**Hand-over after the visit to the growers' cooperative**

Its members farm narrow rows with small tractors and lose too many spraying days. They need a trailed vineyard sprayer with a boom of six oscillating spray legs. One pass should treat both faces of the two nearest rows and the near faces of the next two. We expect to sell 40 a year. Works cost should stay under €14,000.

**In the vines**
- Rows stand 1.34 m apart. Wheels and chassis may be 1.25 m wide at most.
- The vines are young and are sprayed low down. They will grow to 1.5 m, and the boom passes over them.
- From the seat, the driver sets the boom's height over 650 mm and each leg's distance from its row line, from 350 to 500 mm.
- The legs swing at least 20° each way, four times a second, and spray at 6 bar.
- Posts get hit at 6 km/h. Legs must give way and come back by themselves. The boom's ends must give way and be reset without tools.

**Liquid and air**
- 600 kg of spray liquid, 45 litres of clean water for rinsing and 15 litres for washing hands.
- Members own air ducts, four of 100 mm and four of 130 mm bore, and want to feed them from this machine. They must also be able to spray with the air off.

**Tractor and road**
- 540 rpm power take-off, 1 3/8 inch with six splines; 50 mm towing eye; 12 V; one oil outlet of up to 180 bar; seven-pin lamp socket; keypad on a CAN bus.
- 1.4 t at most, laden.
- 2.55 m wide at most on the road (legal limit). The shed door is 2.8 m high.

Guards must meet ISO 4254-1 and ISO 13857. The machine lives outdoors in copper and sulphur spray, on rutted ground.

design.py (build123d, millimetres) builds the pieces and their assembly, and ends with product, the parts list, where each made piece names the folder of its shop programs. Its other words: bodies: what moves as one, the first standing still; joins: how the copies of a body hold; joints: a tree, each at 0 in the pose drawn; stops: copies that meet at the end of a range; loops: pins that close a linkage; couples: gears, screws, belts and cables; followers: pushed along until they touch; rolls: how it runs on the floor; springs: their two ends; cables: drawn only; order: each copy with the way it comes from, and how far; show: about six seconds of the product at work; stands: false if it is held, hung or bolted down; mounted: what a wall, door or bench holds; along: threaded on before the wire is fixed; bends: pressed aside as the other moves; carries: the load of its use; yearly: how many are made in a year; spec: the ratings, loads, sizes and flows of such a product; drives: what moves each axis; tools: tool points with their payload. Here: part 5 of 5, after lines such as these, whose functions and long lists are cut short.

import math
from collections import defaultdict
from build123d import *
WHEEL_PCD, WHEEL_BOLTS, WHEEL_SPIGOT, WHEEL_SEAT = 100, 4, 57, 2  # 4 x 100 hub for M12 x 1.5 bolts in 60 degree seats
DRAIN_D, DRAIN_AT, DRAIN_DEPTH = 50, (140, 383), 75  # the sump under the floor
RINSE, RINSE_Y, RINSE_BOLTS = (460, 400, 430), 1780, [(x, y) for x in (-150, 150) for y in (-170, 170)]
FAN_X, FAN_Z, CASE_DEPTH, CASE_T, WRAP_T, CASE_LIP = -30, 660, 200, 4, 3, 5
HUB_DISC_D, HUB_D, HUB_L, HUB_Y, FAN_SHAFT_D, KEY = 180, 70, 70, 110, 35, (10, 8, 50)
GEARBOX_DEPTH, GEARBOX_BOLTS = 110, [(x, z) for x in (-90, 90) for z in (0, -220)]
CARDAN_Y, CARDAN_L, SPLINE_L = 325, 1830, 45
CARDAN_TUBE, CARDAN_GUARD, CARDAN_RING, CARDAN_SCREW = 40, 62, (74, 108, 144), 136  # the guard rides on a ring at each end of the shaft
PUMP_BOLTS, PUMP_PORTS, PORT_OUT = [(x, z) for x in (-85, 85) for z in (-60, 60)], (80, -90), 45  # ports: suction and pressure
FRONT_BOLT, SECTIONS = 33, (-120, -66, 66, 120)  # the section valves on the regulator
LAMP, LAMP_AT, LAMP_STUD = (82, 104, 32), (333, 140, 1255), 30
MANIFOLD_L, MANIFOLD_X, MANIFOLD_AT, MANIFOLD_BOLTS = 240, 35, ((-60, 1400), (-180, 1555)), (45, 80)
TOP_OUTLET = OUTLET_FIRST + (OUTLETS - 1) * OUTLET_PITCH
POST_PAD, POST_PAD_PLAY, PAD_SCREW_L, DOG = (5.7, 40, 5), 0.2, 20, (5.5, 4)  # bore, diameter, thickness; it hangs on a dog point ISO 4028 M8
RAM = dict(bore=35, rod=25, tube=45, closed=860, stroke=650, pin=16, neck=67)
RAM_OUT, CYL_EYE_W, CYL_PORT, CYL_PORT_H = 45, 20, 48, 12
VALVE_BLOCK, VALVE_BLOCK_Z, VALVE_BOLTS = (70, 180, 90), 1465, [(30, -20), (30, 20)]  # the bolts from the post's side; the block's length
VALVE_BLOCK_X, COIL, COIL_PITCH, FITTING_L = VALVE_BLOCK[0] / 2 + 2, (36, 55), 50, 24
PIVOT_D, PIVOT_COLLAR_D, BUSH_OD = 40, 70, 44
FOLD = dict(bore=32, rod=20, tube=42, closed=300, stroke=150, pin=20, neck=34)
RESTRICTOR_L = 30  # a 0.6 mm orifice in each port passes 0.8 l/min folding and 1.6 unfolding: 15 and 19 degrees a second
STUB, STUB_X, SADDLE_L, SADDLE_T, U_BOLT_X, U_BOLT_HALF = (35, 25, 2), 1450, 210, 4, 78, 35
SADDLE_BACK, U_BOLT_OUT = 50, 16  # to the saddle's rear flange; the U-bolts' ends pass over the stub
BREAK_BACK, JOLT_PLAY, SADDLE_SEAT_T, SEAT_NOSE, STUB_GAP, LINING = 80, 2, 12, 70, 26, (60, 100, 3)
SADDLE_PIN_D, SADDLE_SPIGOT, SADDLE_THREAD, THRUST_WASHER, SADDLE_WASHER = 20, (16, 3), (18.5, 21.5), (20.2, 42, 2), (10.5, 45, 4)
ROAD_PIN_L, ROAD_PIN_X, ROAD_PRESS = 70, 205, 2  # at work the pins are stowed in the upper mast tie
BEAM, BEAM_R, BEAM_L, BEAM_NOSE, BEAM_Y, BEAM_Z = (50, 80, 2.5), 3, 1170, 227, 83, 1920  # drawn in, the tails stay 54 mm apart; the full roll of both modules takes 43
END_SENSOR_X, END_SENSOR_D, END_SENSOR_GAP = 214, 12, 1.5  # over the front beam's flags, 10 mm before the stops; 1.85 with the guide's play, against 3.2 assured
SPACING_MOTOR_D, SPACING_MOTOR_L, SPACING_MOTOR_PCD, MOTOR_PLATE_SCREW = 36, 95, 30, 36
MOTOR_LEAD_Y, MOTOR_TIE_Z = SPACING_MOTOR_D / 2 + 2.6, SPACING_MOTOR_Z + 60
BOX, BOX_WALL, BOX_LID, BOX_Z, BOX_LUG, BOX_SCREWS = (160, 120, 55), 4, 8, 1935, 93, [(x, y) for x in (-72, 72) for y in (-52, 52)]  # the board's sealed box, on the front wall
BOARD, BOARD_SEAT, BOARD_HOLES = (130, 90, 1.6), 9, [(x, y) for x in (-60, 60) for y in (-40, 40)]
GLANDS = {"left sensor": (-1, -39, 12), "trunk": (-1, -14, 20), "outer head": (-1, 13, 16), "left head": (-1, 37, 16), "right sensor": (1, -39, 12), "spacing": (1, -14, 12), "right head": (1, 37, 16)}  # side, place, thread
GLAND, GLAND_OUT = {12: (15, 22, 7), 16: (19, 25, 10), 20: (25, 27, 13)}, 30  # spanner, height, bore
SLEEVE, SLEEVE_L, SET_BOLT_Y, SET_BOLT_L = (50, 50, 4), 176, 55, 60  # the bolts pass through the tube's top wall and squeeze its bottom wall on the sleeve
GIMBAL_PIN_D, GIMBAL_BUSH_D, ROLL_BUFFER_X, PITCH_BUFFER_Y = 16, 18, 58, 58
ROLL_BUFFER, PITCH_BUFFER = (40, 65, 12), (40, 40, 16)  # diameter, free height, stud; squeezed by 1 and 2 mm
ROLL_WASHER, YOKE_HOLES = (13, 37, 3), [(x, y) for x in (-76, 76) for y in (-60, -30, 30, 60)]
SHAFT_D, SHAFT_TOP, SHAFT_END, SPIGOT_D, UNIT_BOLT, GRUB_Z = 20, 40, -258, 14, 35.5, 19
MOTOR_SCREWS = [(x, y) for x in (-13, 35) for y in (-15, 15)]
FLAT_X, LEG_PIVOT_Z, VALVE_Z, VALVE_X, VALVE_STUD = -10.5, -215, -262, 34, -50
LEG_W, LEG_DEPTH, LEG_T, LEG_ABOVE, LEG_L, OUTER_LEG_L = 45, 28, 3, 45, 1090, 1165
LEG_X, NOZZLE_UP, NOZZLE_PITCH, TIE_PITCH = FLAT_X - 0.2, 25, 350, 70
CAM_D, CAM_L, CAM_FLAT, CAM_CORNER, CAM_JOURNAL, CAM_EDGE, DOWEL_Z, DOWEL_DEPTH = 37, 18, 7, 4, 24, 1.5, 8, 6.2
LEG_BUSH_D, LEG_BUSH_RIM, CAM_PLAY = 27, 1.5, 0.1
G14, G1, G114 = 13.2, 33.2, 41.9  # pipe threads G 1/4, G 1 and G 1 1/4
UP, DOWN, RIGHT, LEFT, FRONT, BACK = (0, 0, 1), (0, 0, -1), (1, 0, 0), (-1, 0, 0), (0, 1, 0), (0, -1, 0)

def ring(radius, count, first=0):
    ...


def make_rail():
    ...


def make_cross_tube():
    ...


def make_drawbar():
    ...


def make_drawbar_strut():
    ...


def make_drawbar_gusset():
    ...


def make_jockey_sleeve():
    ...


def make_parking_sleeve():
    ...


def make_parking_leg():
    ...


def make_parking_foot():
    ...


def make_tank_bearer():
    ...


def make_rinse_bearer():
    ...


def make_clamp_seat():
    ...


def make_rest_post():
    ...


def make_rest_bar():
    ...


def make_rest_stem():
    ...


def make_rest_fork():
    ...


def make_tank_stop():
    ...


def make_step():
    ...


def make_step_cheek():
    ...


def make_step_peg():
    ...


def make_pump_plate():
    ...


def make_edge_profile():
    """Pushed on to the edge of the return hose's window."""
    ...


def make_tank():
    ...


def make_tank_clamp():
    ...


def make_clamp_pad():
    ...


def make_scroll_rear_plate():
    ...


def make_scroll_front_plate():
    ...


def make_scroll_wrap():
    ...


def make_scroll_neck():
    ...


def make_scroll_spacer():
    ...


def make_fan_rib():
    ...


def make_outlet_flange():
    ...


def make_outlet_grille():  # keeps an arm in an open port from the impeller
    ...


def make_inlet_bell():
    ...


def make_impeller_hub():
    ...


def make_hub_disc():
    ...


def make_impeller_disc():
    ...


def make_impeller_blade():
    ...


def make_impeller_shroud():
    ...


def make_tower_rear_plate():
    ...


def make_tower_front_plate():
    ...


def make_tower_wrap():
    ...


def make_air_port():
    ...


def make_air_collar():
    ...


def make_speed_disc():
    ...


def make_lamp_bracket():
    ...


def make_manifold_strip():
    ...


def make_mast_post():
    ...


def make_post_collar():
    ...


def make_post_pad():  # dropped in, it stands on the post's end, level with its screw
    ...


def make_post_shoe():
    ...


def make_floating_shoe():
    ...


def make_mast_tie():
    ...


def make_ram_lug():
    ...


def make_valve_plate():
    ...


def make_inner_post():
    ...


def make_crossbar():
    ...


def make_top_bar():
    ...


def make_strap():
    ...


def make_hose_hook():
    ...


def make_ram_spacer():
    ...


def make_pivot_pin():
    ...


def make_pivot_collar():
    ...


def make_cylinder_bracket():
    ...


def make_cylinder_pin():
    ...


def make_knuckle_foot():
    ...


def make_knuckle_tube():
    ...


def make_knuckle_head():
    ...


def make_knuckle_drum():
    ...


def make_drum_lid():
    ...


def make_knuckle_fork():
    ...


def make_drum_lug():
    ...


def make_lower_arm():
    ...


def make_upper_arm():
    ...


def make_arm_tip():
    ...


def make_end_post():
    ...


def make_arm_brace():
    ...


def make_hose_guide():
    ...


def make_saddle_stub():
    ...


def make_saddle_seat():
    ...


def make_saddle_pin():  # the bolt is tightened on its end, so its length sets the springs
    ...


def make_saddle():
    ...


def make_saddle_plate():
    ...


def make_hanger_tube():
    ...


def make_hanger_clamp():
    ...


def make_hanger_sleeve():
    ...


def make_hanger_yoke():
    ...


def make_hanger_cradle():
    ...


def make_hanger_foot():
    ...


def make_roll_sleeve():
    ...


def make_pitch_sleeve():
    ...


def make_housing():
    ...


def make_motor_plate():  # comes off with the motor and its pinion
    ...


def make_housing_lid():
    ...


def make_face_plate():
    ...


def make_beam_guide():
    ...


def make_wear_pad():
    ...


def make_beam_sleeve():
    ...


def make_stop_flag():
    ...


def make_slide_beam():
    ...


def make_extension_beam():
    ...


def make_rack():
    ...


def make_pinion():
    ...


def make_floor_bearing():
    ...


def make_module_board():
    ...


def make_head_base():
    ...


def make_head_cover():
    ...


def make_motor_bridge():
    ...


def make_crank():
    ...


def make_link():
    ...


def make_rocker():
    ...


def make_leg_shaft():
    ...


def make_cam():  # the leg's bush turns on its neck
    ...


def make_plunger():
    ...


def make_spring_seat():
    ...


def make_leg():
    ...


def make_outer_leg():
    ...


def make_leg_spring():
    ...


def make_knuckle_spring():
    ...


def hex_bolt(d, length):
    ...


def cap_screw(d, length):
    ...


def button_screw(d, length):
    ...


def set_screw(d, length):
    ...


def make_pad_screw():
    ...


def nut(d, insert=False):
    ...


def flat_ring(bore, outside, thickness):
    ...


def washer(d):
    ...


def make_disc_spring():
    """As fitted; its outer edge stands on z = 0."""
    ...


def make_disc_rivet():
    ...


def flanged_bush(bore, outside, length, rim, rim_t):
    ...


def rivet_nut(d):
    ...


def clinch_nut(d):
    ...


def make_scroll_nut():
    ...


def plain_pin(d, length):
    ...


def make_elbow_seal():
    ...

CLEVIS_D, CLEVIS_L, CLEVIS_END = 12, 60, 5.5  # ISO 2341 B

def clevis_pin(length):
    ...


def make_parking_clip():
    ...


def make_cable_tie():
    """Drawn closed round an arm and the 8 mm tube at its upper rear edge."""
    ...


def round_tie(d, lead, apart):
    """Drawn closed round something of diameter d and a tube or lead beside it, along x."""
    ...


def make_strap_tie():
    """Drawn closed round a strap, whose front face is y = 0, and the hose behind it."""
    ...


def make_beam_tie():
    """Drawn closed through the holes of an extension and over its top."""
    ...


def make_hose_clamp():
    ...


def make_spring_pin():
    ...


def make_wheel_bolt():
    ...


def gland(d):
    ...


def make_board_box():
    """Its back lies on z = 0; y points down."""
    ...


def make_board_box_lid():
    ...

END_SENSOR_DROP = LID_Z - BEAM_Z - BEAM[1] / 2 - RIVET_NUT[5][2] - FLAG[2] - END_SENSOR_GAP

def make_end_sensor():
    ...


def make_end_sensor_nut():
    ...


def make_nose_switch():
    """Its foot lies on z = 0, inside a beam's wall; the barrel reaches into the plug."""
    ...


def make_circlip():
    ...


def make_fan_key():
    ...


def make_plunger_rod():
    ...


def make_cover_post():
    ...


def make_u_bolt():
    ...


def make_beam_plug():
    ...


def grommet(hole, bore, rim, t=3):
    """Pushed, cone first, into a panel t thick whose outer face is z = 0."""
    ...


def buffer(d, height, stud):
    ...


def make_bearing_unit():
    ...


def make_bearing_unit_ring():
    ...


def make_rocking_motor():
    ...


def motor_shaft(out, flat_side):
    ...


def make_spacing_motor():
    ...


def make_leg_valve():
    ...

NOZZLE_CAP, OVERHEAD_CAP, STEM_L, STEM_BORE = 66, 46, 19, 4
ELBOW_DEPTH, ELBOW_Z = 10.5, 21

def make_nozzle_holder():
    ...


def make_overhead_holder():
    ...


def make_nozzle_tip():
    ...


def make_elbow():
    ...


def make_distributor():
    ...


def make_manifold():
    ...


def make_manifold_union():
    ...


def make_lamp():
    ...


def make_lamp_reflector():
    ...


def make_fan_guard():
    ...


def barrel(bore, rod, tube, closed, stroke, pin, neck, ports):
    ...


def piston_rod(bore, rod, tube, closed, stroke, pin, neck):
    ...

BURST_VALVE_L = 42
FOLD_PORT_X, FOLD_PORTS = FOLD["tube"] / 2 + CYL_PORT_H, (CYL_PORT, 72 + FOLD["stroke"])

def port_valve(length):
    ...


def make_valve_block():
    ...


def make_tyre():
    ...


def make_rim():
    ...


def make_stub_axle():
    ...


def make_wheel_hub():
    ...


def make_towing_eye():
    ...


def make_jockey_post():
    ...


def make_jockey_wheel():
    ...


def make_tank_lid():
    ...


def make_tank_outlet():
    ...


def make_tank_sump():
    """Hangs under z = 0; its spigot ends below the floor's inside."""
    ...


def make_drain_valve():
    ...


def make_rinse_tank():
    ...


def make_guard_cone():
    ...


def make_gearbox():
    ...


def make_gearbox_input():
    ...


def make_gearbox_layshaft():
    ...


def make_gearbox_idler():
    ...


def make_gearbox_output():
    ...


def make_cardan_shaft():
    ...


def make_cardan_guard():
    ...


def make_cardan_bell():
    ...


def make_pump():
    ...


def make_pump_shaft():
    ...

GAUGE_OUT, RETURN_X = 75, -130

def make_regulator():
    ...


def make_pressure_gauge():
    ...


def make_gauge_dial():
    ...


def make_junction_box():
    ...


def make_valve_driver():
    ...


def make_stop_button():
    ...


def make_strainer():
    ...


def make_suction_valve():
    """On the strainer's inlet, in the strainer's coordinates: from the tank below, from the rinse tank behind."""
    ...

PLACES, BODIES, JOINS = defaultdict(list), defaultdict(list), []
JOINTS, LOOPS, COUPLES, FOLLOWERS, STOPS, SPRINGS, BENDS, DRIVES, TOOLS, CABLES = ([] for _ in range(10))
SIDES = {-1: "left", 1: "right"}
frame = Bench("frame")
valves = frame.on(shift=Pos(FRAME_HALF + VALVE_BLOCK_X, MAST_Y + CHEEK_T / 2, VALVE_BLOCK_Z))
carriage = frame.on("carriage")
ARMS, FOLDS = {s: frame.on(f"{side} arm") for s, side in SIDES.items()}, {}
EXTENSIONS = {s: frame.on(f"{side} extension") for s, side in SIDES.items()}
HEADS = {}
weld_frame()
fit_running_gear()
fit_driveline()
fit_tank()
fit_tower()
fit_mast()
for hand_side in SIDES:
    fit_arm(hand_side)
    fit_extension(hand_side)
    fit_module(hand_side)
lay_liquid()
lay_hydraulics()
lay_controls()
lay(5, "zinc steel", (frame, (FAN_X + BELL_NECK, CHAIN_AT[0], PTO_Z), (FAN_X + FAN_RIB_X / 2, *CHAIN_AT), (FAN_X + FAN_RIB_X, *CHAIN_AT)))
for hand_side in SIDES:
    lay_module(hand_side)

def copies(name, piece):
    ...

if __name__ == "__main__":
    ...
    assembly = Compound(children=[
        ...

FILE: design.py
        *copies("Rail", make_rail()),  # Rail
        *copies("Cross tube", make_cross_tube()),  # Cross tube
        *copies("Tank bearer", make_tank_bearer()),  # Tank bearer
        *copies("Rinse bearer", make_rinse_bearer()),  # Rinse bearer
        *copies("Clamp seat", make_clamp_seat()),  # Clamp seat
        *copies("Drawbar strut", make_drawbar_strut()),  # Drawbar strut
        *copies("Drawbar gusset", make_drawbar_gusset()),  # Drawbar gusset
        *copies("Drawbar", make_drawbar()),  # Drawbar
        *copies("Pump plate", make_pump_plate()),  # Pump plate
        *copies("Rest post", make_rest_post()),  # Rest post
        *copies("Rest bar", make_rest_bar()),  # Rest bar
        *copies("Rest stem", make_rest_stem()),  # Rest stem
        *copies("Rest fork", make_rest_fork()),  # Rest fork
        *copies("Mast post", make_mast_post()),  # Mast post

        *copies("Mast tie", make_mast_tie()),  # Mast tie
        *copies("Ram lug", make_ram_lug()),  # Ram lug
        *copies("Valve plate", make_valve_plate()),  # Valve plate
        *copies("Fan rib", make_fan_rib()),  # Fan rib
        *copies("Post collar", make_post_collar()),  # Post collar
        *copies("Parking sleeve", make_parking_sleeve()),  # Parking sleeve
        *copies("Tank stop", make_tank_stop()),  # Tank stop
        *copies("Step cheek", make_step_cheek()),  # Step cheek
        *copies("Scroll spacer", make_scroll_spacer()),  # Scroll spacer
        *copies("Scroll front plate", make_scroll_front_plate()),  # Scroll front plate
        *copies("Scroll wrap", make_scroll_wrap()),  # Scroll wrap
        *copies("Scroll neck", make_scroll_neck()),  # Scroll neck
        *copies("Scroll rear plate", make_scroll_rear_plate()),  # Scroll rear plate
        *copies("Scroll nut", make_scroll_nut()),  # Scroll nut
        *copies("Outlet flange", make_outlet_flange()),  # Outlet flange
        *copies("Step", make_step()),  # Step
        *copies("Step peg", make_step_peg()),  # Step peg
        *copies("Parking foot", make_parking_foot()),  # Parking foot
        *copies("Parking leg", make_parking_leg()),  # Parking leg
        *copies("Parking pin", clevis_pin(CLEVIS_L)),  # Parking pin
        *copies("Road pin", clevis_pin(ROAD_PIN_L)),  # Road pin
        *copies("Parking clip", make_parking_clip()),  # Parking clip
        *copies("Stub axle", make_stub_axle()),  # Stub axle
        *copies("Wheel hub", make_wheel_hub()),  # Wheel hub
        *copies("Rim", make_rim()),  # Rim
        *copies("Tyre", make_tyre()),  # Tyre
        *copies("Wheel bolt", make_wheel_bolt()),  # Wheel bolt
        *copies("Towing eye", make_towing_eye()),  # Towing eye
        *copies("Jockey sleeve", make_jockey_sleeve()),  # Jockey sleeve
        *copies("Jockey post", make_jockey_post()),  # Jockey post
        *copies("Jockey wheel", make_jockey_wheel()),  # Jockey wheel
        *copies("Fan gearbox", make_gearbox()),  # Fan gearbox
        *copies("Gearbox input", make_gearbox_input()),  # Gearbox input
        *copies("Gearbox layshaft", make_gearbox_layshaft()),  # Gearbox layshaft
        *copies("Gearbox idler", make_gearbox_idler()),  # Gearbox idler
        *copies("Gearbox output", make_gearbox_output()),  # Gearbox output
        *copies("Fan key", make_fan_key()),  # Fan key
        *copies("Impeller hub", make_impeller_hub()),  # Impeller hub
        *copies("Impeller disc", make_impeller_disc()),  # Impeller disc
        *copies("Hub disc", make_hub_disc()),  # Hub disc
        *copies("Impeller blade", make_impeller_blade()),  # Impeller blade
        *copies("Impeller shroud", make_impeller_shroud()),  # Impeller shroud
        *copies("Hub washer", flat_ring(13, 50, 4)),  # Hub washer
        *copies("Inlet bell", make_inlet_bell()),  # Inlet bell
        *copies("Fan guard", make_fan_guard()),  # Fan guard
        *copies("Cardan shaft", make_cardan_shaft()),  # Cardan shaft
        *copies("Cardan guard", make_cardan_guard()),  # Cardan guard
        *copies("Cardan bell", make_cardan_bell()),  # Cardan bell
        *copies("Guard cone", make_guard_cone()),  # Guard cone
        *copies("Edge profile", make_edge_profile()),  # Edge profile
        *copies("Pump", make_pump()),  # Pump
        *copies("Pump shaft", make_pump_shaft()),  # Pump shaft
        *copies("Regulator", make_regulator()),  # Regulator
        *copies("Junction box", make_junction_box()),  # Junction box
        *copies("Stop button", make_stop_button()),  # Stop button
        *copies("Valve driver", make_valve_driver()),  # Valve driver
        *copies("Strainer", make_strainer()),  # Strainer
        *copies("Suction valve", make_suction_valve()),  # Suction valve
        *copies("Pressure gauge", make_pressure_gauge()),  # Pressure gauge
        *copies("Gauge dial", make_gauge_dial()),  # Gauge dial
        *copies("Tank", make_tank()),  # Tank
        *copies("Tank clamp", make_tank_clamp()),  # Tank clamp
        *copies("Clamp pad", make_clamp_pad()),  # Clamp pad
        *copies("Tank outlet", make_tank_outlet()),  # Tank outlet
        *copies("Tank lid", make_tank_lid()),  # Tank lid
        *copies("Tank sump", make_tank_sump()),  # Tank sump
        *copies("Drain valve", make_drain_valve()),  # Drain valve
        *copies("Rinse tank", make_rinse_tank()),  # Rinse tank
        *copies("Outlet grille", make_outlet_grille()),  # Outlet grille
        *copies("Tower front plate", make_tower_front_plate()),  # Tower front plate
        *copies("Tower wrap", make_tower_wrap()),  # Tower wrap
        *copies("Tower rear plate", make_tower_rear_plate()),  # Tower rear plate
        *copies("Air port", make_air_port()),  # Air port
        *copies("Air collar", make_air_collar()),  # Air collar
        *copies("Lamp bracket", make_lamp_bracket()),  # Lamp bracket
        *copies("Manifold strip", make_manifold_strip()),  # Manifold strip
        *copies("Speed disc", make_speed_disc()),  # Speed disc
        *copies("Disc rivet", make_disc_rivet()),  # Disc rivet
        *copies("Lamp", make_lamp()),  # Lamp
        *copies("Lamp reflector", make_lamp_reflector()),  # Lamp reflector
        *copies("Manifold", make_manifold()),  # Manifold
        *copies("Manifold union", make_manifold_union()),  # Manifold union
        *copies("Hose clamp", make_hose_clamp()),  # Hose clamp
        *copies("Valve block", make_valve_block()),  # Valve block
        *copies("Ram barrel", barrel(**RAM, ports=1)),  # Ram barrel
        *copies("Ram rod", piston_rod(**RAM)),  # Ram rod
        *copies("Burst valve", port_valve(BURST_VALVE_L)),  # Burst valve
        *copies("Crossbar", make_crossbar()),  # Crossbar
        *copies("Cylinder bracket", make_cylinder_bracket()),  # Cylinder bracket
        *copies("Pivot pin", make_pivot_pin()),  # Pivot pin
        *copies("Pivot collar", make_pivot_collar()),  # Pivot collar
        *copies("Inner post", make_inner_post()),  # Inner post
        *copies("Post pad", make_post_pad()),  # Post pad
        *copies("Pad screw", make_pad_screw()),  # Pad screw
        *copies("Post shoe", make_post_shoe()),  # Post shoe
        *copies("Floating shoe", make_floating_shoe()),  # Floating shoe
        *copies("Shoe pin", make_spring_pin()),  # Shoe pin
        *copies("Hose hook", make_hose_hook()),  # Hose hook
        *copies("Cylinder pin", make_cylinder_pin()),  # Cylinder pin
        *copies("Fold barrel", barrel(**FOLD, ports=2)),  # Fold barrel
        *copies("Fold rod", piston_rod(**FOLD)),  # Fold rod
        *copies("Fold restrictor", port_valve(RESTRICTOR_L)),  # Fold restrictor
        *copies("Pin clip", make_circlip()),  # Pin clip
        *copies("Knuckle foot", make_knuckle_foot()),  # Knuckle foot
        *copies("Knuckle tube", make_knuckle_tube()),  # Knuckle tube
        *copies("Knuckle drum", make_knuckle_drum()),  # Knuckle drum
        *copies("Drum lid", make_drum_lid()),  # Drum lid
        *copies("Knuckle head", make_knuckle_head()),  # Knuckle head
        *copies("Knuckle fork", make_knuckle_fork()),  # Knuckle fork
        *copies("Drum lug", make_drum_lug()),  # Drum lug
        *copies("Pivot bush", flanged_bush(PIVOT_D, BUSH_OD + 0.05, 14, 58, 2)),  # Pivot bush
        *copies("Knuckle spring", make_knuckle_spring()),  # Knuckle spring
        *copies("Top bar", make_top_bar()),  # Top bar
        *copies("Ram spacer", make_ram_spacer()),  # Ram spacer
        *copies("Ram bolt", hex_bolt(16, 160)),  # Ram bolt
        *copies("Strap", make_strap()),  # Strap
        *copies("Lower arm", make_lower_arm()),  # Lower arm
        *copies("End post", make_end_post()),  # End post
        *copies("Arm brace", make_arm_brace()),  # Arm brace
        *copies("Arm tip", make_arm_tip()),  # Arm tip
        *copies("Upper arm", make_upper_arm()),  # Upper arm
        *copies("Hose guide", make_hose_guide()),  # Hose guide
        *copies("Saddle stub", make_saddle_stub()),  # Saddle stub
        *copies("Saddle seat", make_saddle_seat()),  # Saddle seat
        *copies("Friction lining", flat_ring(*LINING)),  # Friction lining
        *copies("Saddle", make_saddle()),  # Saddle
        *copies("Saddle pin", make_saddle_pin()),  # Saddle pin
        *copies("Thrust washer", flat_ring(*THRUST_WASHER)),  # Thrust washer
        *copies("Disc spring", make_disc_spring()),  # Disc spring
        *copies("Saddle washer", flat_ring(*SADDLE_WASHER)),  # Saddle washer
        *copies("Saddle plate", make_saddle_plate()),  # Saddle plate
        *copies("Cable tie", make_cable_tie()),  # Cable tie
        *copies("Beam tie", make_beam_tie()),  # Beam tie
        *copies("Shaft tie", round_tie(SHAFT_D, 8, VALVE_X)),  # Shaft tie
        *copies("Motor tie", round_tie(SPACING_MOTOR_D, 5, MOTOR_LEAD_Y)),  # Motor tie
        *copies("Strap tie", make_strap_tie()),  # Strap tie
        *copies("Hanger tube", make_hanger_tube()),  # Hanger tube
        *copies("Hanger clamp", make_hanger_clamp()),  # Hanger clamp
        *copies("Extension beam", make_extension_beam()),  # Extension beam
        *copies("Beam plug", make_beam_plug()),  # Beam plug
        *copies("Beam rivet nut", rivet_nut(5)),  # Beam rivet nut
        *copies("Beam sleeve", make_beam_sleeve()),  # Beam sleeve
        *copies("Head base", make_head_base()),  # Head base
        *copies("Head grommet", grommet(20, 15, 25)),  # Head grommet
        *copies("Bearing unit", make_bearing_unit()),  # Bearing unit
        *copies("Bearing unit ring", make_bearing_unit_ring()),  # Bearing unit ring
        *copies("Leg shaft", make_leg_shaft()),  # Leg shaft
        *copies("Motor bridge", make_motor_bridge()),  # Motor bridge
        *copies("Rocking motor", make_rocking_motor()),  # Rocking motor
        *copies("Rocking motor shaft", motor_shaft(15, -1)),  # Rocking motor shaft
        *copies("Crank", make_crank()),  # Crank
        *copies("Link", make_link()),  # Link
        *copies("Link bearing", flat_ring(10.3, 19, 6)),  # Link bearing
        *copies("Link bearing inner ring", flat_ring(6, 10.2, 6)),  # Link bearing inner ring
        *copies("Link spacer", flat_ring(6.2, 9, 2)),  # Link spacer
        *copies("Rocker", make_rocker()),  # Rocker
        *copies("Cover post", make_cover_post()),  # Cover post
        *copies("Head cover", make_head_cover()),  # Head cover
        *copies("Outer leg", make_outer_leg()),  # Outer leg
        *copies("Valve stud", plain_pin(6, 12)),  # Valve stud
        *copies("Nozzle holder", make_nozzle_holder()),  # Nozzle holder
        *copies("Nozzle tip", make_nozzle_tip()),  # Nozzle tip
        *copies("Elbow seal", make_elbow_seal()),  # Elbow seal
        *copies("Elbow", make_elbow()),  # Elbow
        *copies("Leg bush", flanged_bush(CAM_JOURNAL + 0.05, LEG_BUSH_D + 0.08, LEG_T + LEG_BUSH_RIM, 32, LEG_BUSH_RIM)),  # Leg bush
        *copies("Cam", make_cam()),  # Cam
        *copies("Plunger rod", make_plunger_rod()),  # Plunger rod
        *copies("Spring seat", make_spring_seat()),  # Spring seat
        *copies("Leg spring", make_leg_spring()),  # Leg spring
        *copies("Plunger", make_plunger()),  # Plunger
        *copies("Cam dowel", plain_pin(4, 12)),  # Cam dowel
        *copies("Leg valve", make_leg_valve()),  # Leg valve
        *copies("U-bolt", make_u_bolt()),  # U-bolt
        *copies("Housing", make_housing()),  # Housing
        *copies("Clinch nut", clinch_nut(6)),  # Clinch nut
        *copies("Small clinch nut", clinch_nut(5)),  # Small clinch nut
        *copies("Floor bearing", make_floor_bearing()),  # Floor bearing
        *copies("Overhead holder", make_overhead_holder()),  # Overhead holder
        *copies("Overhead tip", make_nozzle_tip()),  # Overhead tip
        *copies("Beam guide", make_beam_guide()),  # Beam guide
        *copies("Wear pad", make_wear_pad()),  # Wear pad
        *copies("Slide beam", make_slide_beam()),  # Slide beam
        *copies("Rack", make_rack()),  # Rack
        *copies("Stop flag", make_stop_flag()),  # Stop flag
        *copies("Nose switch", make_nose_switch()),  # Nose switch
        *copies("Nose magnet", make_nose_switch()),  # Nose magnet
        *copies("Housing lid", make_housing_lid()),  # Housing lid
        *copies("Switch grommet", grommet(8, 3.5, 12, BEAM[2])),  # Switch grommet
        *copies("Lead grommet", grommet(12, 8, 16)),  # Lead grommet
        *copies("End sensor", make_end_sensor()),  # End sensor
        *copies("End sensor nut", make_end_sensor_nut()),  # End sensor nut
        *copies("Hanger foot", make_hanger_foot()),  # Hanger foot
        *copies("Distributor", make_distributor()),  # Distributor
        *copies("Pitch buffer", buffer(*PITCH_BUFFER)),  # Pitch buffer
        *copies("Motor plate", make_motor_plate()),  # Motor plate
        *copies("Spacing motor", make_spacing_motor()),  # Spacing motor
        *copies("Spacing motor shaft", motor_shaft(20, 1)),  # Spacing motor shaft
        *copies("Pinion", make_pinion()),  # Pinion
        *copies("Board box", make_board_box()),  # Board box
        *copies("Board box lid", make_board_box_lid()),  # Board box lid
        *copies("Gland M12", gland(12)),  # Gland M12
        *copies("Gland M16", gland(16)),  # Gland M16
        *copies("Gland M20", gland(20)),  # Gland M20
        *copies("Module board", make_module_board()),  # Module board
        *copies("Face plate", make_face_plate()),  # Face plate
        *copies("Hanger cradle", make_hanger_cradle()),  # Hanger cradle
        *copies("Roll buffer", buffer(*ROLL_BUFFER)),  # Roll buffer
        *copies("Hanger yoke", make_hanger_yoke()),  # Hanger yoke
        *copies("Hanger sleeve", make_hanger_sleeve()),  # Hanger sleeve
        *copies("Gimbal bush", flanged_bush(GIMBAL_PIN_D + 0.1, GIMBAL_BUSH_D + 0.08, 6, 24, 1)),  # Gimbal bush
        *copies("Pitch sleeve", make_pitch_sleeve()),  # Pitch sleeve
        *copies("Roll sleeve", make_roll_sleeve()),  # Roll sleeve
        *copies("Roll washer", flat_ring(*ROLL_WASHER)),  # Roll washer
        *copies("Leg", make_leg()),  # Leg
        *copies("Bolt M10x16", hex_bolt(10, 16)),  # Bolt M10x16
        *copies("Bolt M10x20", hex_bolt(10, 20)),  # Bolt M10x20
        *copies("Bolt M10x25", hex_bolt(10, 25)),  # Bolt M10x25
        *copies("Bolt M10x65", hex_bolt(10, 65)),  # Bolt M10x65
        *copies("Bolt M10x90", hex_bolt(10, 90)),  # Bolt M10x90
        *copies("Bolt M12x210", hex_bolt(12, 210)),  # Bolt M12x210
        *copies("Bolt M12x250", hex_bolt(12, 250)),  # Bolt M12x250
        *copies("Bolt M12x30", hex_bolt(12, 30)),  # Bolt M12x30
        *copies("Bolt M12x70", hex_bolt(12, 70)),  # Bolt M12x70
        *copies("Bolt M16x60", hex_bolt(16, 60)),  # Bolt M16x60
        *copies("Bolt M20x35", hex_bolt(20, 35)),  # Bolt M20x35
        *copies("Bolt M6x16", hex_bolt(6, 16)),  # Bolt M6x16
        *copies("Bolt M8x110", hex_bolt(8, 110)),  # Bolt M8x110
        *copies("Bolt M8x16", hex_bolt(8, 16)),  # Bolt M8x16
        *copies("Bolt M8x20", hex_bolt(8, 20)),  # Bolt M8x20
        *copies("Bolt M8x40", hex_bolt(8, 40)),  # Bolt M8x40
        *copies("Bolt M8x60", hex_bolt(8, SET_BOLT_L)),  # Bolt M8x60
        *copies("Button screw M4x8", button_screw(4, 8)),  # Button screw M4x8
        *copies("Button screw M5x10", button_screw(5, 10)),  # Button screw M5x10
        *copies("Button screw M5x16", button_screw(5, 16)),  # Button screw M5x16
        *copies("Lock nut M10", nut(10, insert=True)),  # Lock nut M10
        *copies("Lock nut M12", nut(12, insert=True)),  # Lock nut M12
        *copies("Lock nut M16", nut(16, insert=True)),  # Lock nut M16
        *copies("Lock nut M5", nut(5, insert=True)),  # Lock nut M5
        *copies("Lock nut M6", nut(6, insert=True)),  # Lock nut M6
        *copies("Lock nut M8", nut(8, insert=True)),  # Lock nut M8
        *copies("Nut M6", nut(6)),  # Nut M6
        *copies("Nut M8", nut(8)),  # Nut M8
        *copies("Screw M3x6", cap_screw(3, 6)),  # Screw M3x6
        *copies("Screw M3x8", cap_screw(3, 8)),  # Screw M3x8
        *copies("Screw M4x16", cap_screw(4, 16)),  # Screw M4x16
        *copies("Screw M5x12", cap_screw(5, 12)),  # Screw M5x12
        *copies("Screw M5x16", cap_screw(5, 16)),  # Screw M5x16
        *copies("Screw M5x20", cap_screw(5, 20)),  # Screw M5x20
        *copies("Screw M6x12", cap_screw(6, 12)),  # Screw M6x12
        *copies("Screw M6x16", cap_screw(6, 16)),  # Screw M6x16
        *copies("Screw M6x30", cap_screw(6, 30)),  # Screw M6x30
        *copies("Screw M8x30", cap_screw(8, 30)),  # Screw M8x30
        *copies("Set screw M5x12", set_screw(5, 12)),  # Set screw M5x12
        *copies("Set screw M5x5", set_screw(5, 5)),  # Set screw M5x5
        *copies("Set screw M5x8", set_screw(5, 8)),  # Set screw M5x8
        *copies("Washer M12", washer(12)),  # Washer M12
        *copies("Washer M6", washer(6)),  # Washer M6
    ])

S235, S355, DC01, SS304, SS303 = "mild steel S235", "structural steel S355", "steel DC01", "stainless steel 304", "stainless steel 303"
AL5052, AL6061, AL6063, POM = "aluminium 5052-H32", "aluminium 6061-T6", "aluminium 6063-T6", "acetal (POM)"
GREEN, SLATE, BLACK, BRIGHT = "#2f9e68 paint", "#2f3a48 paint", "black plastic", "stainless steel"
MADE = [
    (S235, GREEN, "Rail, Cross tube, Pump plate, Mast post, Ram lug, Valve plate, Post collar, Step cheek, Step, Step peg, Scroll spacer, Scroll front plate, "
     "Scroll rear plate, Scroll wrap, Scroll neck, Outlet flange, Outlet grille, Tower front plate, Tower rear plate, Tower wrap, Air port, Air collar, Lamp bracket, Tank clamp, Crossbar, "
     "Tank bearer, Rinse bearer, Clamp seat, Tank stop, Parking sleeve, Parking leg, Parking foot, Drawbar strut, Drawbar gusset, Fan rib, Rest post, Rest bar, Rest stem, Rest fork, Drum lug, "
     "Top bar, Strap, Hose hook, Ram spacer, Knuckle tube, Knuckle head, Knuckle drum, Drum lid, Knuckle fork, Lower arm, Upper arm, Arm tip, Arm brace, Hose guide"),
    (S355, GREEN, "Axle, Drawbar, Mast tie, Inner post, Manifold strip, Cylinder bracket, Knuckle foot"),
    (DC01, GREEN, "Inlet bell"),
    (S235, "#b3302a paint", "End post, Impeller hub, Hub disc"),
    (S235, "#1f2a26 paint", "Impeller disc, Impeller blade, Impeller shroud, Saddle seat, Saddle stub, Saddle plate"),
    (S355, "#1f2a26 paint", "Pivot collar, Saddle"),
    (S355, "steel", "Pivot pin, Cylinder pin, Saddle pin"),
    (S235, "zinc steel", "Stop flag"),
    ("HDPE", "#eef0f2 plastic", "Tank"),
    (AL5052, "white paint", "Speed disc"),
    (AL5052, SLATE, "Housing, Housing lid, Motor plate, Head cover, Head base, Leg, Outer leg"),
    (AL5052, "aluminium", "Motor bridge"),
    (AL6063, "aluminium", "Slide beam, Extension beam"),
    (AL6061, "aluminium", "Crank, Link, Rocker, Spring seat"),
    (SS304, BRIGHT, "Hanger tube, Hanger clamp, Hanger sleeve, Hanger yoke, Hanger cradle, Hanger foot, Roll sleeve, Pitch sleeve, Beam sleeve, Jockey sleeve, Face plate, Knuckle spring, Leg spring"),
    (SS303, BRIGHT, "Pinion, Cam"),
    ("stainless steel 420", BRIGHT, "Leg shaft"),  # bar as sold, quenched and tempered to 800 MPa
    (POM, "white plastic", "Beam guide, Rack, Wear pad, Post shoe, Floating shoe"),
    ("brass C360", "brass", "Floor bearing"),
    ("phosphor bronze", "bronze", "Plunger, Post pad"),
    ("FR4", "green plastic", "Module board"),
]
STANDARDS = {"Bolt": "ISO4017", "Screw": "ISO4762", "Button screw": "ISO7380", "Set screw": "ISO4026", "Nut": "ISO4032", "Lock nut": "ISO7040", "Washer": "ISO7089"}
PITCHES = {3: 0.5, 4: 0.7, 5: 0.8, 6: 1, 8: 1.25, 10: 1.5, 12: 1.75, 16: 2, G14: 1.337, G1: 2.309, G114: 2.309}


def thread(d, start, end, male=False, pitch=None):
    return {"male": male, "d": d, "pitch": pitch or PITCHES[d], "from": list(start), "to": list(end)}


def tapped(d, places, z0, z1, pitch=None):
    return [thread(d, (x, y, z0), (x, y, z1), pitch=pitch) for x, y in places]


def stud(d, length, pitch=None):
    return [thread(d, (0, 0, 0), (0, 0, -length), True, pitch)]


def unit(name, material, finish, grams, threads=None):
    return {"bought": name, "material": material, "finish": finish, "grams": grams, **({"threads": threads} if threads else {})}


HUB_UNIT, WHEEL_UNIT, JOCKEY_UNIT = "weld-in stub axle 50 mm square with hub on taper bearings, 4 x 100, M12 x 1.5, 750 kg", "wheel 185/65 R14 on a steel rim 5.5J, 4 x 100, cone seats, centre 57.1", "jockey wheel 48 mm with flange, wheel 200 x 50"
GEARBOX_UNIT, PUMP_UNIT = "two-stage fan gearbox 1:4.44 with neutral and guard cone, 540 rpm", "three-diaphragm pump 70 l/min, 20 bar, 540 rpm, through shaft 1 3/8 inch, with guard cone"
CARDAN_UNIT = "cardan shaft size 1, 12 kW at 540 rpm, 1830 mm, 1 3/8 inch yokes, overrunning clutch, guard tube ISO 5674 with chain"
RAM_UNIT, FOLD_UNIT = "single-acting hydraulic cylinder 35/25 x 650, 16 mm pins, 180 bar", "hydraulic cylinder 32/20 x 150, 20 mm pins, 180 bar"
BOX_UNIT, LAMP_UNIT = "junction box IP66, 12 V, with 70 A relay, fuses 2 x 25 A, 10 A and 5 x 3 A, and latching emergency stop", "LED rear lamp 12 V 3 W with reflector"
ROCKING_UNIT = "sealed worm gear motor 12 V 25 W, 300 rpm, 0.5 N m, 58 x 40, shaft 8 mm, with Hall sensor"
SPACING_UNIT = "sealed planetary gear motor 36 mm, 12 V 15 W, 10 rpm, 6 N m, with Hall encoder"
BEARING_UNIT, NOZZLE_UNIT = "oval flanged bearing unit KFL004, shaft 20, sealed", "nozzle holder G 1/4 with anti-drip valve, bayonet cap and flat-fan nozzle ISO 10625 015"
OVERHEAD_UNIT = "overhead nozzle holder G 1/4 with check valve and flat-fan nozzle ISO 10625 015"
GAUGE_UNIT = "glycerine-filled sprayer pressure gauge 63, 0 to 16 bar, G1/4 below"
CASE_UNIT, SENSOR_UNIT = "die-cast enclosure IP67, 160 x 120 x 55, with gasket, wall lugs and tapped cable entries", "inductive sensor M12 x 1, flush, 12 V, 4 mm range, IP67, with nuts"
FRONT_THREADS = tapped(8, [(-FRONT_BOLT, 0), (FRONT_BOLT, 0)], 0, 14)
STEM = stud(G14, 12)
BOUGHT = {
    "Stub axle": unit(HUB_UNIT, "steel", "black paint", 3900),
    "Wheel hub": unit(HUB_UNIT, "cast iron", "black paint", 3300, tapped(12, ring(WHEEL_PCD / 2, WHEEL_BOLTS), 0, -14, 1.5)),
    "Wheel bolt": unit("wheel bolt M12 x 1.5, 60 degree cone, class 10.9, 17 across flats", "steel", "zinc steel", 58, stud(12, 18, 1.5)),
    "Rim": unit(WHEEL_UNIT, "steel", "#d8d8d4 paint", 6800),
    "Tyre": unit(WHEEL_UNIT, "rubber", "black rubber", 7400),
    "Towing eye": unit("forged weld-in towing eye ISO 5692, 50 mm, square shank", "steel", "black paint", 4200),
    "Jockey post": unit(JOCKEY_UNIT, "steel", "zinc steel", 3800),
    "Jockey wheel": unit(JOCKEY_UNIT, "steel with a solid rubber tyre", "black rubber", 1200),
    "Fan gearbox": unit(GEARBOX_UNIT, "aluminium", "dark grey paint", 7500, tapped(10, [(x, -z) for x, z in GEARBOX_BOLTS], 0, 15)),
    "Gearbox input": unit(GEARBOX_UNIT, "steel", "steel", 4200),
    "Gearbox layshaft": unit(GEARBOX_UNIT, "steel", "steel", 2900),
    "Gearbox idler": unit(GEARBOX_UNIT, "steel", "steel", 500),
    "Gearbox output": unit(GEARBOX_UNIT, "steel", "steel", 2000, tapped(12, [(0, 0)], HUB_Y + 2 - CASE_DEPTH, HUB_Y + 34 - CASE_DEPTH)),
    "Fan key": unit("parallel key DIN6885 A 10 x 8 x 50", "steel C45", "steel", 30),
    "Hub washer": unit("large washer 13 x 50 x 4, A2", "stainless steel", BRIGHT, 58),
    "Fan guard": unit("wire fan guard 500 mm, four legs", "steel", "black paint", 1900),
    "Cardan shaft": unit(CARDAN_UNIT, "steel", "black paint", 9550),
    "Cardan guard": unit(CARDAN_UNIT, "HDPE", BLACK, 950, [thread(5, (CARDAN_RING[0] / 2, 0, z), (CARDAN_RING[0] / 2 - 12, 0, z)) for z in (CARDAN_SCREW, CARDAN_L - CARDAN_SCREW)]),
    "Cardan bell": unit("full-cover guard bell for a size 1 cardan shaft, ISO 5674", "HDPE", BLACK, 170),
    "Guard cone": unit("power take-off guard cone 170 x 140 with steel flange", "PP with a steel flange", BLACK, 480),
    "Pump": unit(PUMP_UNIT, "aluminium", "dark grey paint", 8700, tapped(10, PUMP_BOLTS, 0, 14)),
    "Pump shaft": unit(PUMP_UNIT, "steel", "steel", 1700),
    "Regulator": unit("sprayer control unit: regulator 2 to 8 bar with bypass, safety valve 9 bar, 80 mesh pressure filter, four section valves 12 V, closed at rest", "PA6-GF30", BLACK, 3400,
                      FRONT_THREADS + [thread(G14, (0, -25, GAUGE_OUT), (0, -11, GAUGE_OUT))]),
    "Pressure gauge": unit(GAUGE_UNIT, "stainless steel", BRIGHT, 200, stud(G14, 11)),
    "Gauge dial": unit(GAUGE_UNIT, "aluminium", "white paint", 7),
    "Strainer": unit("suction strainer 100 l/min, 50 mesh", "PP", BLACK, 650, FRONT_THREADS + [thread(G114, (0, 0, -12), (0, 0, -28), True)]),
    "Suction valve": unit("three-way ball valve G 1 1/4 with shut position, hose tails 25 and long stem", "PP", BLACK, 480, tapped(G114, [(0, 0)], -14, -29)),
    "Valve driver": unit("CAN output module IP67, 12 V, eight short-circuit-proof outputs of 4 A", "PA6-GF30", BLACK, 450, FRONT_THREADS),
    "Junction box": unit(BOX_UNIT, "PC", "light grey plastic", 700, FRONT_THREADS),
    "Stop button": unit(BOX_UNIT, "PC", "red plastic", 30),
    "Tank lid": unit("weld-on filler ring 260 mm with vented screw lid", "HDPE", BLACK, 620),
    "Tank outlet": unit("spin-weld tank connector 32 mm with hose tail 25", "HDPE", BLACK, 45),
    "Tank sump": unit("spin-weld tank sump 50 mm with hose tail 25 and G 1 drain port", "HDPE", BLACK, 140, tapped(G1, [(0, 0)], -DRAIN_DEPTH, 14 - DRAIN_DEPTH)),
    "Drain valve": unit("drain ball valve G 1, male, with lever and hose tail", "PP", BLACK, 150, [thread(G1, (0, 0, 0), (0, 0, 13), True)]),
    "Rinse tank": unit("clean-water tank, 52 l for rinsing and 15.7 l for the hands, with a push-button tap piped from the floor, with M8 inserts", "HDPE", "#eef0f2 plastic", 8500, tapped(8, RINSE_BOLTS, 0, 14)),
    "Clamp pad": unit("self-adhesive rubber strip 23 x 3, 100 long", "rubber EPDM", "black rubber", 8),
    "Edge profile": unit("clip-on edge profile for 6 mm sheet, EPDM on a steel core, 190 long", "rubber EPDM", "black rubber", 20),
    "Lamp": unit(LAMP_UNIT, "PC", "#dfe3e6 plastic", 170, [thread(5, (0, y, 0), (0, y, -14), True) for y in (-LAMP_STUD, LAMP_STUD)]),
    "Lamp reflector": unit(LAMP_UNIT, "acrylic", "red plastic", 15),
    "Manifold": unit("twin spray manifold, 2 x 5 outlets with caps and inserts, 20 bar", "PA6-GF30", BLACK, 750, [thread(6, (0, 0, z), (0, 10, z)) for z in MANIFOLD_BOLTS]
                     + [thread(16, (s * (MANIFOLD_X + 75), 0, TOP_OUTLET), (s * (MANIFOLD_X + 44), 0, TOP_OUTLET), True, 1.5) for s in SIDES]),
    "Manifold union": unit("hose union nut M16 x 1.5 with insert", "brass", "brass", 29, tapped(16, [(0, 0)], 0, 16, 1.5)),
    "Hose clamp": unit("worm-drive hose clamp 16 to 25, DIN 3017", "stainless steel", BRIGHT, 18),
    "Valve block": unit("hydraulic valve block 12 V: three selectors, load-holding valves, 4.6 l/min flow regulator, 100 bar reducing valve and 130 bar shock valves, seven G 1/4 ports",
                        "aluminium with steel cartridges", "black paint", 4800, [thread(8, (out - VALVE_BLOCK_X, 0, z), (out - VALVE_BLOCK_X, 16, z)) for out, z in VALVE_BOLTS]),
    "Ram barrel": unit(RAM_UNIT, "steel", "#8a927f paint", 4600, [thread(G14, (RAM["tube"] / 2 + CYL_PORT_H, 0, CYL_PORT), (RAM["tube"] / 2, 0, CYL_PORT))]),
    "Burst valve": unit("hose-burst valve G 1/4 with lowering restrictor, 350 bar", "steel", "zinc steel", 85, stud(G14, 10)),
    "Shoe pin": unit("slotted spring pin ISO 8752 8 x 45, heavy duty", "spring steel", "blackened steel", 11),
    "Pad screw": unit("socket set screw with dog point ISO 4028 M8 x 20, A2", "stainless steel", BRIGHT, 5.4, stud(8, PAD_SCREW_L - DOG[1])),
    "Ram rod": unit(RAM_UNIT, "steel, hard chromed", "chrome", 3250),
    "Fold barrel": unit(FOLD_UNIT, "steel", "black paint", 1650, [thread(G14, (FOLD_PORT_X, 0, z), (FOLD["tube"] / 2, 0, z)) for z in FOLD_PORTS]),
    "Fold restrictor": unit("hydraulic restrictor adaptor G 1/4, 0.6 mm orifice, 350 bar", "steel", "zinc steel", 55, stud(G14, 10)),
    "Fold rod": unit(FOLD_UNIT, "steel, hard chromed", "chrome", 820),
    "Pin clip": unit("shaft circlip DIN 471 20 x 1.2, groove 19 x 1.3", "spring steel", "blackened spring steel", 1.3),
    "Pivot bush": unit("flanged plain bush 40 x 44 x 14, flange 58, bronze", "bronze", "bronze", 48),
    "Gimbal bush": unit("flanged plain bush 16 x 18 x 6, flange 24, plastic", "acetal (POM)", BLACK, 1),
    "Leg bush": unit("flanged plain bush 24 x 27 x 4.5, flange 32, PTFE-filled plastic", "acetal (POM)", BLACK, 1.3),
    "Roll buffer": unit("rubber buffer 40 x 65, 40 Shore A, with stud M6 x 12", "rubber", "black rubber", 100, stud(6, ROLL_BUFFER[2])),
    "Pitch buffer": unit("rubber buffer 40 x 40, 40 Shore A, with stud M6 x 16", "rubber", "black rubber", 70, stud(6, PITCH_BUFFER[2])),
    "Friction lining": unit("clutch friction ring 100 x 60 x 3, friction 0.4", "friction lining", "dark grey plastic", 29),
    "Thrust washer": unit("thrust washer 20 x 42 x 2, bronze", "bronze", "bronze", 19),
    "Disc spring": unit("stainless disc spring 40 x 20.4 x 1.5, free height 2.65, 2200 N at 1.9", "stainless spring steel", BRIGHT, 11),
    "Saddle washer": unit("large washer 10.5 x 45 x 4, A2", "stainless steel", BRIGHT, 47),
    "Roll washer": unit("large washer ISO7093 M12, 37 x 3, A2", "stainless steel", BRIGHT, 22.2),
    "Disc rivet": unit("blind rivet 4.8 x 10, dome, aluminium, grip 4 to 6", "aluminium AlMg3.5", "aluminium", 1.2) | {"set": True},
    "U-bolt": unit("square U-bolt M8, 62 x 100", "stainless steel", BRIGHT, 104, [thread(8, (0, y, -U_BOLT_OUT), (0, y, 10), True) for y in (-U_BOLT_HALF, U_BOLT_HALF)]),
    "Beam plug": unit("ribbed end plug for tube 80 x 50", "LDPE", BLACK, 22),
    "Switch grommet": unit("push-in cone grommet for an 8 mm hole", "rubber EPDM", "black rubber", 0.5),
    "Lead grommet": unit("push-in cone grommet for a 12 mm hole", "rubber EPDM", "black rubber", 1),
    "Head grommet": unit("push-in cone grommet for a 20 mm hole", "rubber EPDM", "black rubber", 2),
    "Cable tie": unit("cable tie 4.8 x 200, nylon, 220 N", "pa66", BLACK, 1.5) | {"flexible": True},
    "Beam tie": unit("cable tie 3.6 x 200, nylon, 180 N", "pa66", BLACK, 0.9) | {"flexible": True},
    **{name: unit("cable tie 3.6 x 140, nylon, 180 N", "pa66", BLACK, 0.6) | {"flexible": True} for name in ("Shaft tie", "Motor tie", "Strap tie")},
    "Beam rivet nut": unit("blind rivet nut M5, reduced head, sheet 0.5-3, steel", "zinc steel", "zinc steel", 1.6, tapped(5, [(0, 0)], -6.4, -11.9)),
    "Clinch nut": {"bought": "CLINCH M6"},
    "Small clinch nut": {"bought": "CLINCH M5"},
    "Valve stud": {"bought": "STUD M6x12"},
    "Cam dowel": {"bought": "ISO2338 4x12", "finish": BRIGHT},
    "Elbow seal": {"bought": "ORING 7x1.5", "material": "rubber FKM"},
    "Scroll nut": unit("hexagon weld nut DIN 929 M8", "steel", GREEN, 6, tapped(8, [(0, 0)], 6.5, -0.9)),
    "Ram bolt": unit("hexagon bolt with plain shank, M16 x 160, 10.9, ISO 4014", "steel", "zinc steel", 285, [thread(16, (0, 0, -116), (0, 0, -160), True)]),
    "Parking pin": unit("clevis pin ISO2341 B 12 x 60, 3.2 mm cross hole, zinc-plated", "free-cutting steel", "zinc steel", 62.4),
    "Road pin": unit("clevis pin ISO2341 B 12 x 70, 3.2 mm cross hole, zinc-plated", "free-cutting steel", "zinc steel", 71.3),
    "Parking clip": unit("R-clip 2.5 mm, for 9 to 13 mm pin, DIN11024, zinc-plated", "spring steel", "zinc steel", 4.1) | {"flexible": True},
    "Distributor": unit("push-in distributor, 13 mm hose to three 8 mm tubes, with M6 stud, 10 bar", "PA6-GF30", BLACK, 45, stud(6, 12)),

    "Board box": unit(CASE_UNIT, "aluminium", "#c9cdd0 paint", 480, tapped(4, BOX_SCREWS, BOX[2] - BOX_LID, BOX[2] - BOX_LID - 14) + tapped(3, BOARD_HOLES, BOARD_SEAT, BOARD_SEAT - 6)
                      + [thread(d, (k * BOX[0] / 2, y, GLAND_OUT), (k * (BOX[0] / 2 - BOX_WALL), y, GLAND_OUT), pitch=1.5) for k, y, d in GLANDS.values()]),
    "Board box lid": unit(CASE_UNIT, "aluminium", "#c9cdd0 paint", 210),
    **{f"Gland M{d}": unit(f"cable gland M{d} x 1.5, cable to {bore} mm, nylon, IP68", "pa66", BLACK, d / 2, stud(d, 8, 1.5)) for d, (_, _, bore) in GLAND.items()},
    "End sensor": unit(SENSOR_UNIT, "stainless steel", BRIGHT, 26, stud(END_SENSOR_D, END_SENSOR_DROP, 1)),
    "End sensor nut": unit(SENSOR_UNIT, "stainless steel", BRIGHT, 4, tapped(END_SENSOR_D, [(0, 0)], 0, 4, 1)),
    "Nose switch": unit("sealed reed switch, 12 V, opens 35 mm from its magnet, with M5 insert", "PA6-GF30", BLACK, 10, tapped(5, [(0, 0)], 0, 12)),
    "Nose magnet": unit("sealed neodymium magnet for the reed switch, with M5 insert", "PA6-GF30", BLACK, 18, tapped(5, [(0, 0)], 0, 12)),
    "Spacing motor": unit(SPACING_UNIT, "steel", "black paint", 470, tapped(3, ring(SPACING_MOTOR_PCD / 2, 4, 45), 0, 8)),
    "Spacing motor shaft": unit(SPACING_UNIT, "steel", "steel", 19),
    "Rocking motor": unit(ROCKING_UNIT, "zinc alloy and steel", "zinc steel", 470, tapped(4, MOTOR_SCREWS, 0, 7)),
    "Rocking motor shaft": unit(ROCKING_UNIT, "steel", "steel", 17),
    "Bearing unit": unit(BEARING_UNIT, "zinc alloy", "zinc steel", 120),
    "Bearing unit ring": unit(BEARING_UNIT, "stainless steel", "steel", 48, [thread(5, (0, 14, GRUB_Z), (0, SHAFT_D / 2, GRUB_Z))]),
    "Link bearing": {"bought": "BEARING 626"},
    "Link bearing inner ring": {"bought": "BEARING 626"},
    "Link spacer": unit("spacer sleeve 6.2 x 9 x 2", "stainless steel", BRIGHT, 0.5),
    "Cover post": unit("hexagon standoff M5 x 80 + 10, male and female", "aluminium", "aluminium", 12, stud(5, 10) + tapped(5, [(0, 0)], 80, 68)),
    "Plunger rod": unit("shoulder screw 10 x 120, M8, ISO 7379", "stainless steel", BRIGHT, 88, stud(8, 13)),
    "Leg valve": unit("in-line solenoid valve 2/2, 12 V 4 W, closed at rest, 10 bar, for 8 mm tube, with clip on a tapped post", "PA6-GF30", BLACK, 130, [thread(6, (LEG_X, 0, VALVE_STUD), (LEG_X + 12, 0, VALVE_STUD))]),
    "Nozzle holder": unit(NOZZLE_UNIT, "PA6-GF30", BLACK, 85, STEM),
    "Nozzle tip": unit(NOZZLE_UNIT, "acetal (POM)", "#2fb574 plastic", 2),
    "Overhead holder": unit(OVERHEAD_UNIT, "PA6-GF30", BLACK, 60, STEM),
    "Overhead tip": unit(OVERHEAD_UNIT, "acetal (POM)", "#2fb574 plastic", 2),
    "Elbow": unit("swivel push-in elbow, female G 1/4 with sealing bore, 8 mm tube, 10 bar", "brass", "brass", 42, tapped(G14, [(0, 0)], 0, ELBOW_DEPTH)),
}
PIECES = {name: {"folder": name.lower().replace(" ", "_"), "material": material, "finish": finish} for material, finish, names in MADE for name in names.split(", ")} | BOUGHT
for fastener in PLACES.keys() - PIECES.keys():
    kind, size = fastener.rsplit(" ", 1)
    PIECES[fastener] = {"bought": f"{STANDARDS[kind]} {size}", "finish": "zinc steel" if size[:3] in ("M16", "M20") else BRIGHT}


def folded(angle):
    """The arms at angle, their extensions straight."""
    return {f"{side} {joint}": value for side in SIDES.values() for joint, value in (("fold", angle), ("break-back", 0))}


def spraying(turns):
    return {f"{name} crank": 360 * turns for name in HEADS}


product = {
    "name": "Trailed vineyard sprayer with a six-leg oscillating boom",
    "yearly": 40,
    "pieces": dict(sorted(PIECES.items())),
    "bodies": BODIES,
    "joins": JOINS,
    "joints": JOINTS,
    "stops": STOPS,
    "loops": LOOPS,
    "couples": COUPLES,
    "followers": FOLLOWERS,
    "springs": SPRINGS,
    "bends": BENDS,
    "drives": DRIVES,  # a cylinder's brake is its load-holding valve; the fan and pump are driven by the tractor's power take-off
    "tools": TOOLS,
    "cables": CABLES,
    "rolls": {"along": FRONT, "wheels": [["left wheel", "Tyre-1"], ["right wheel", "Tyre-2"], ["jockey wheel", "Jockey wheel-1"]]},  # the jockey wheel is wound up for work
    "stands": False,
    "mounted": ["Towing eye-1"],
    "order": frame.steps,
    "carries": [{"on": ["Tank-1"], "newtons": 6000}, {"on": ["Step-1"], "newtons": 1000}],
    "spec": {
        "grams": 515000,
        "volts": 12,
        "work": [{"drive": "lift", "by": "fluid", "out": "lift", "travel": RAM["stroke"], "newtons": 1000, "rated": 5000}],
        "flows": [{"of": "water", "bar": 6, "in": beam.point((LEG_X + ELBOW_Z, 0, z + 24)), "out": beam.point((LEG_X - LEG_T - NOZZLE_CAP - 8, 0, z)), "bore": 2} for beam, _, _, z in HEADS.values()],
    },
    "show": [
        {"move": {"lift": 350, **folded(60), **spraying(0)}, "seconds": 1.5},
        {"move": {"lift": 0, **folded(0), **spraying(0)}, "seconds": 1.5},
        {"move": {"left spacing": -250, "right spacing": 200, **folded(0), **spraying(0)}, "seconds": 1},
        {"move": {"roll": 1200, "driveline": 1080, **folded(0), **spraying(6)}, "seconds": 3, "steady": True},
    ],
}
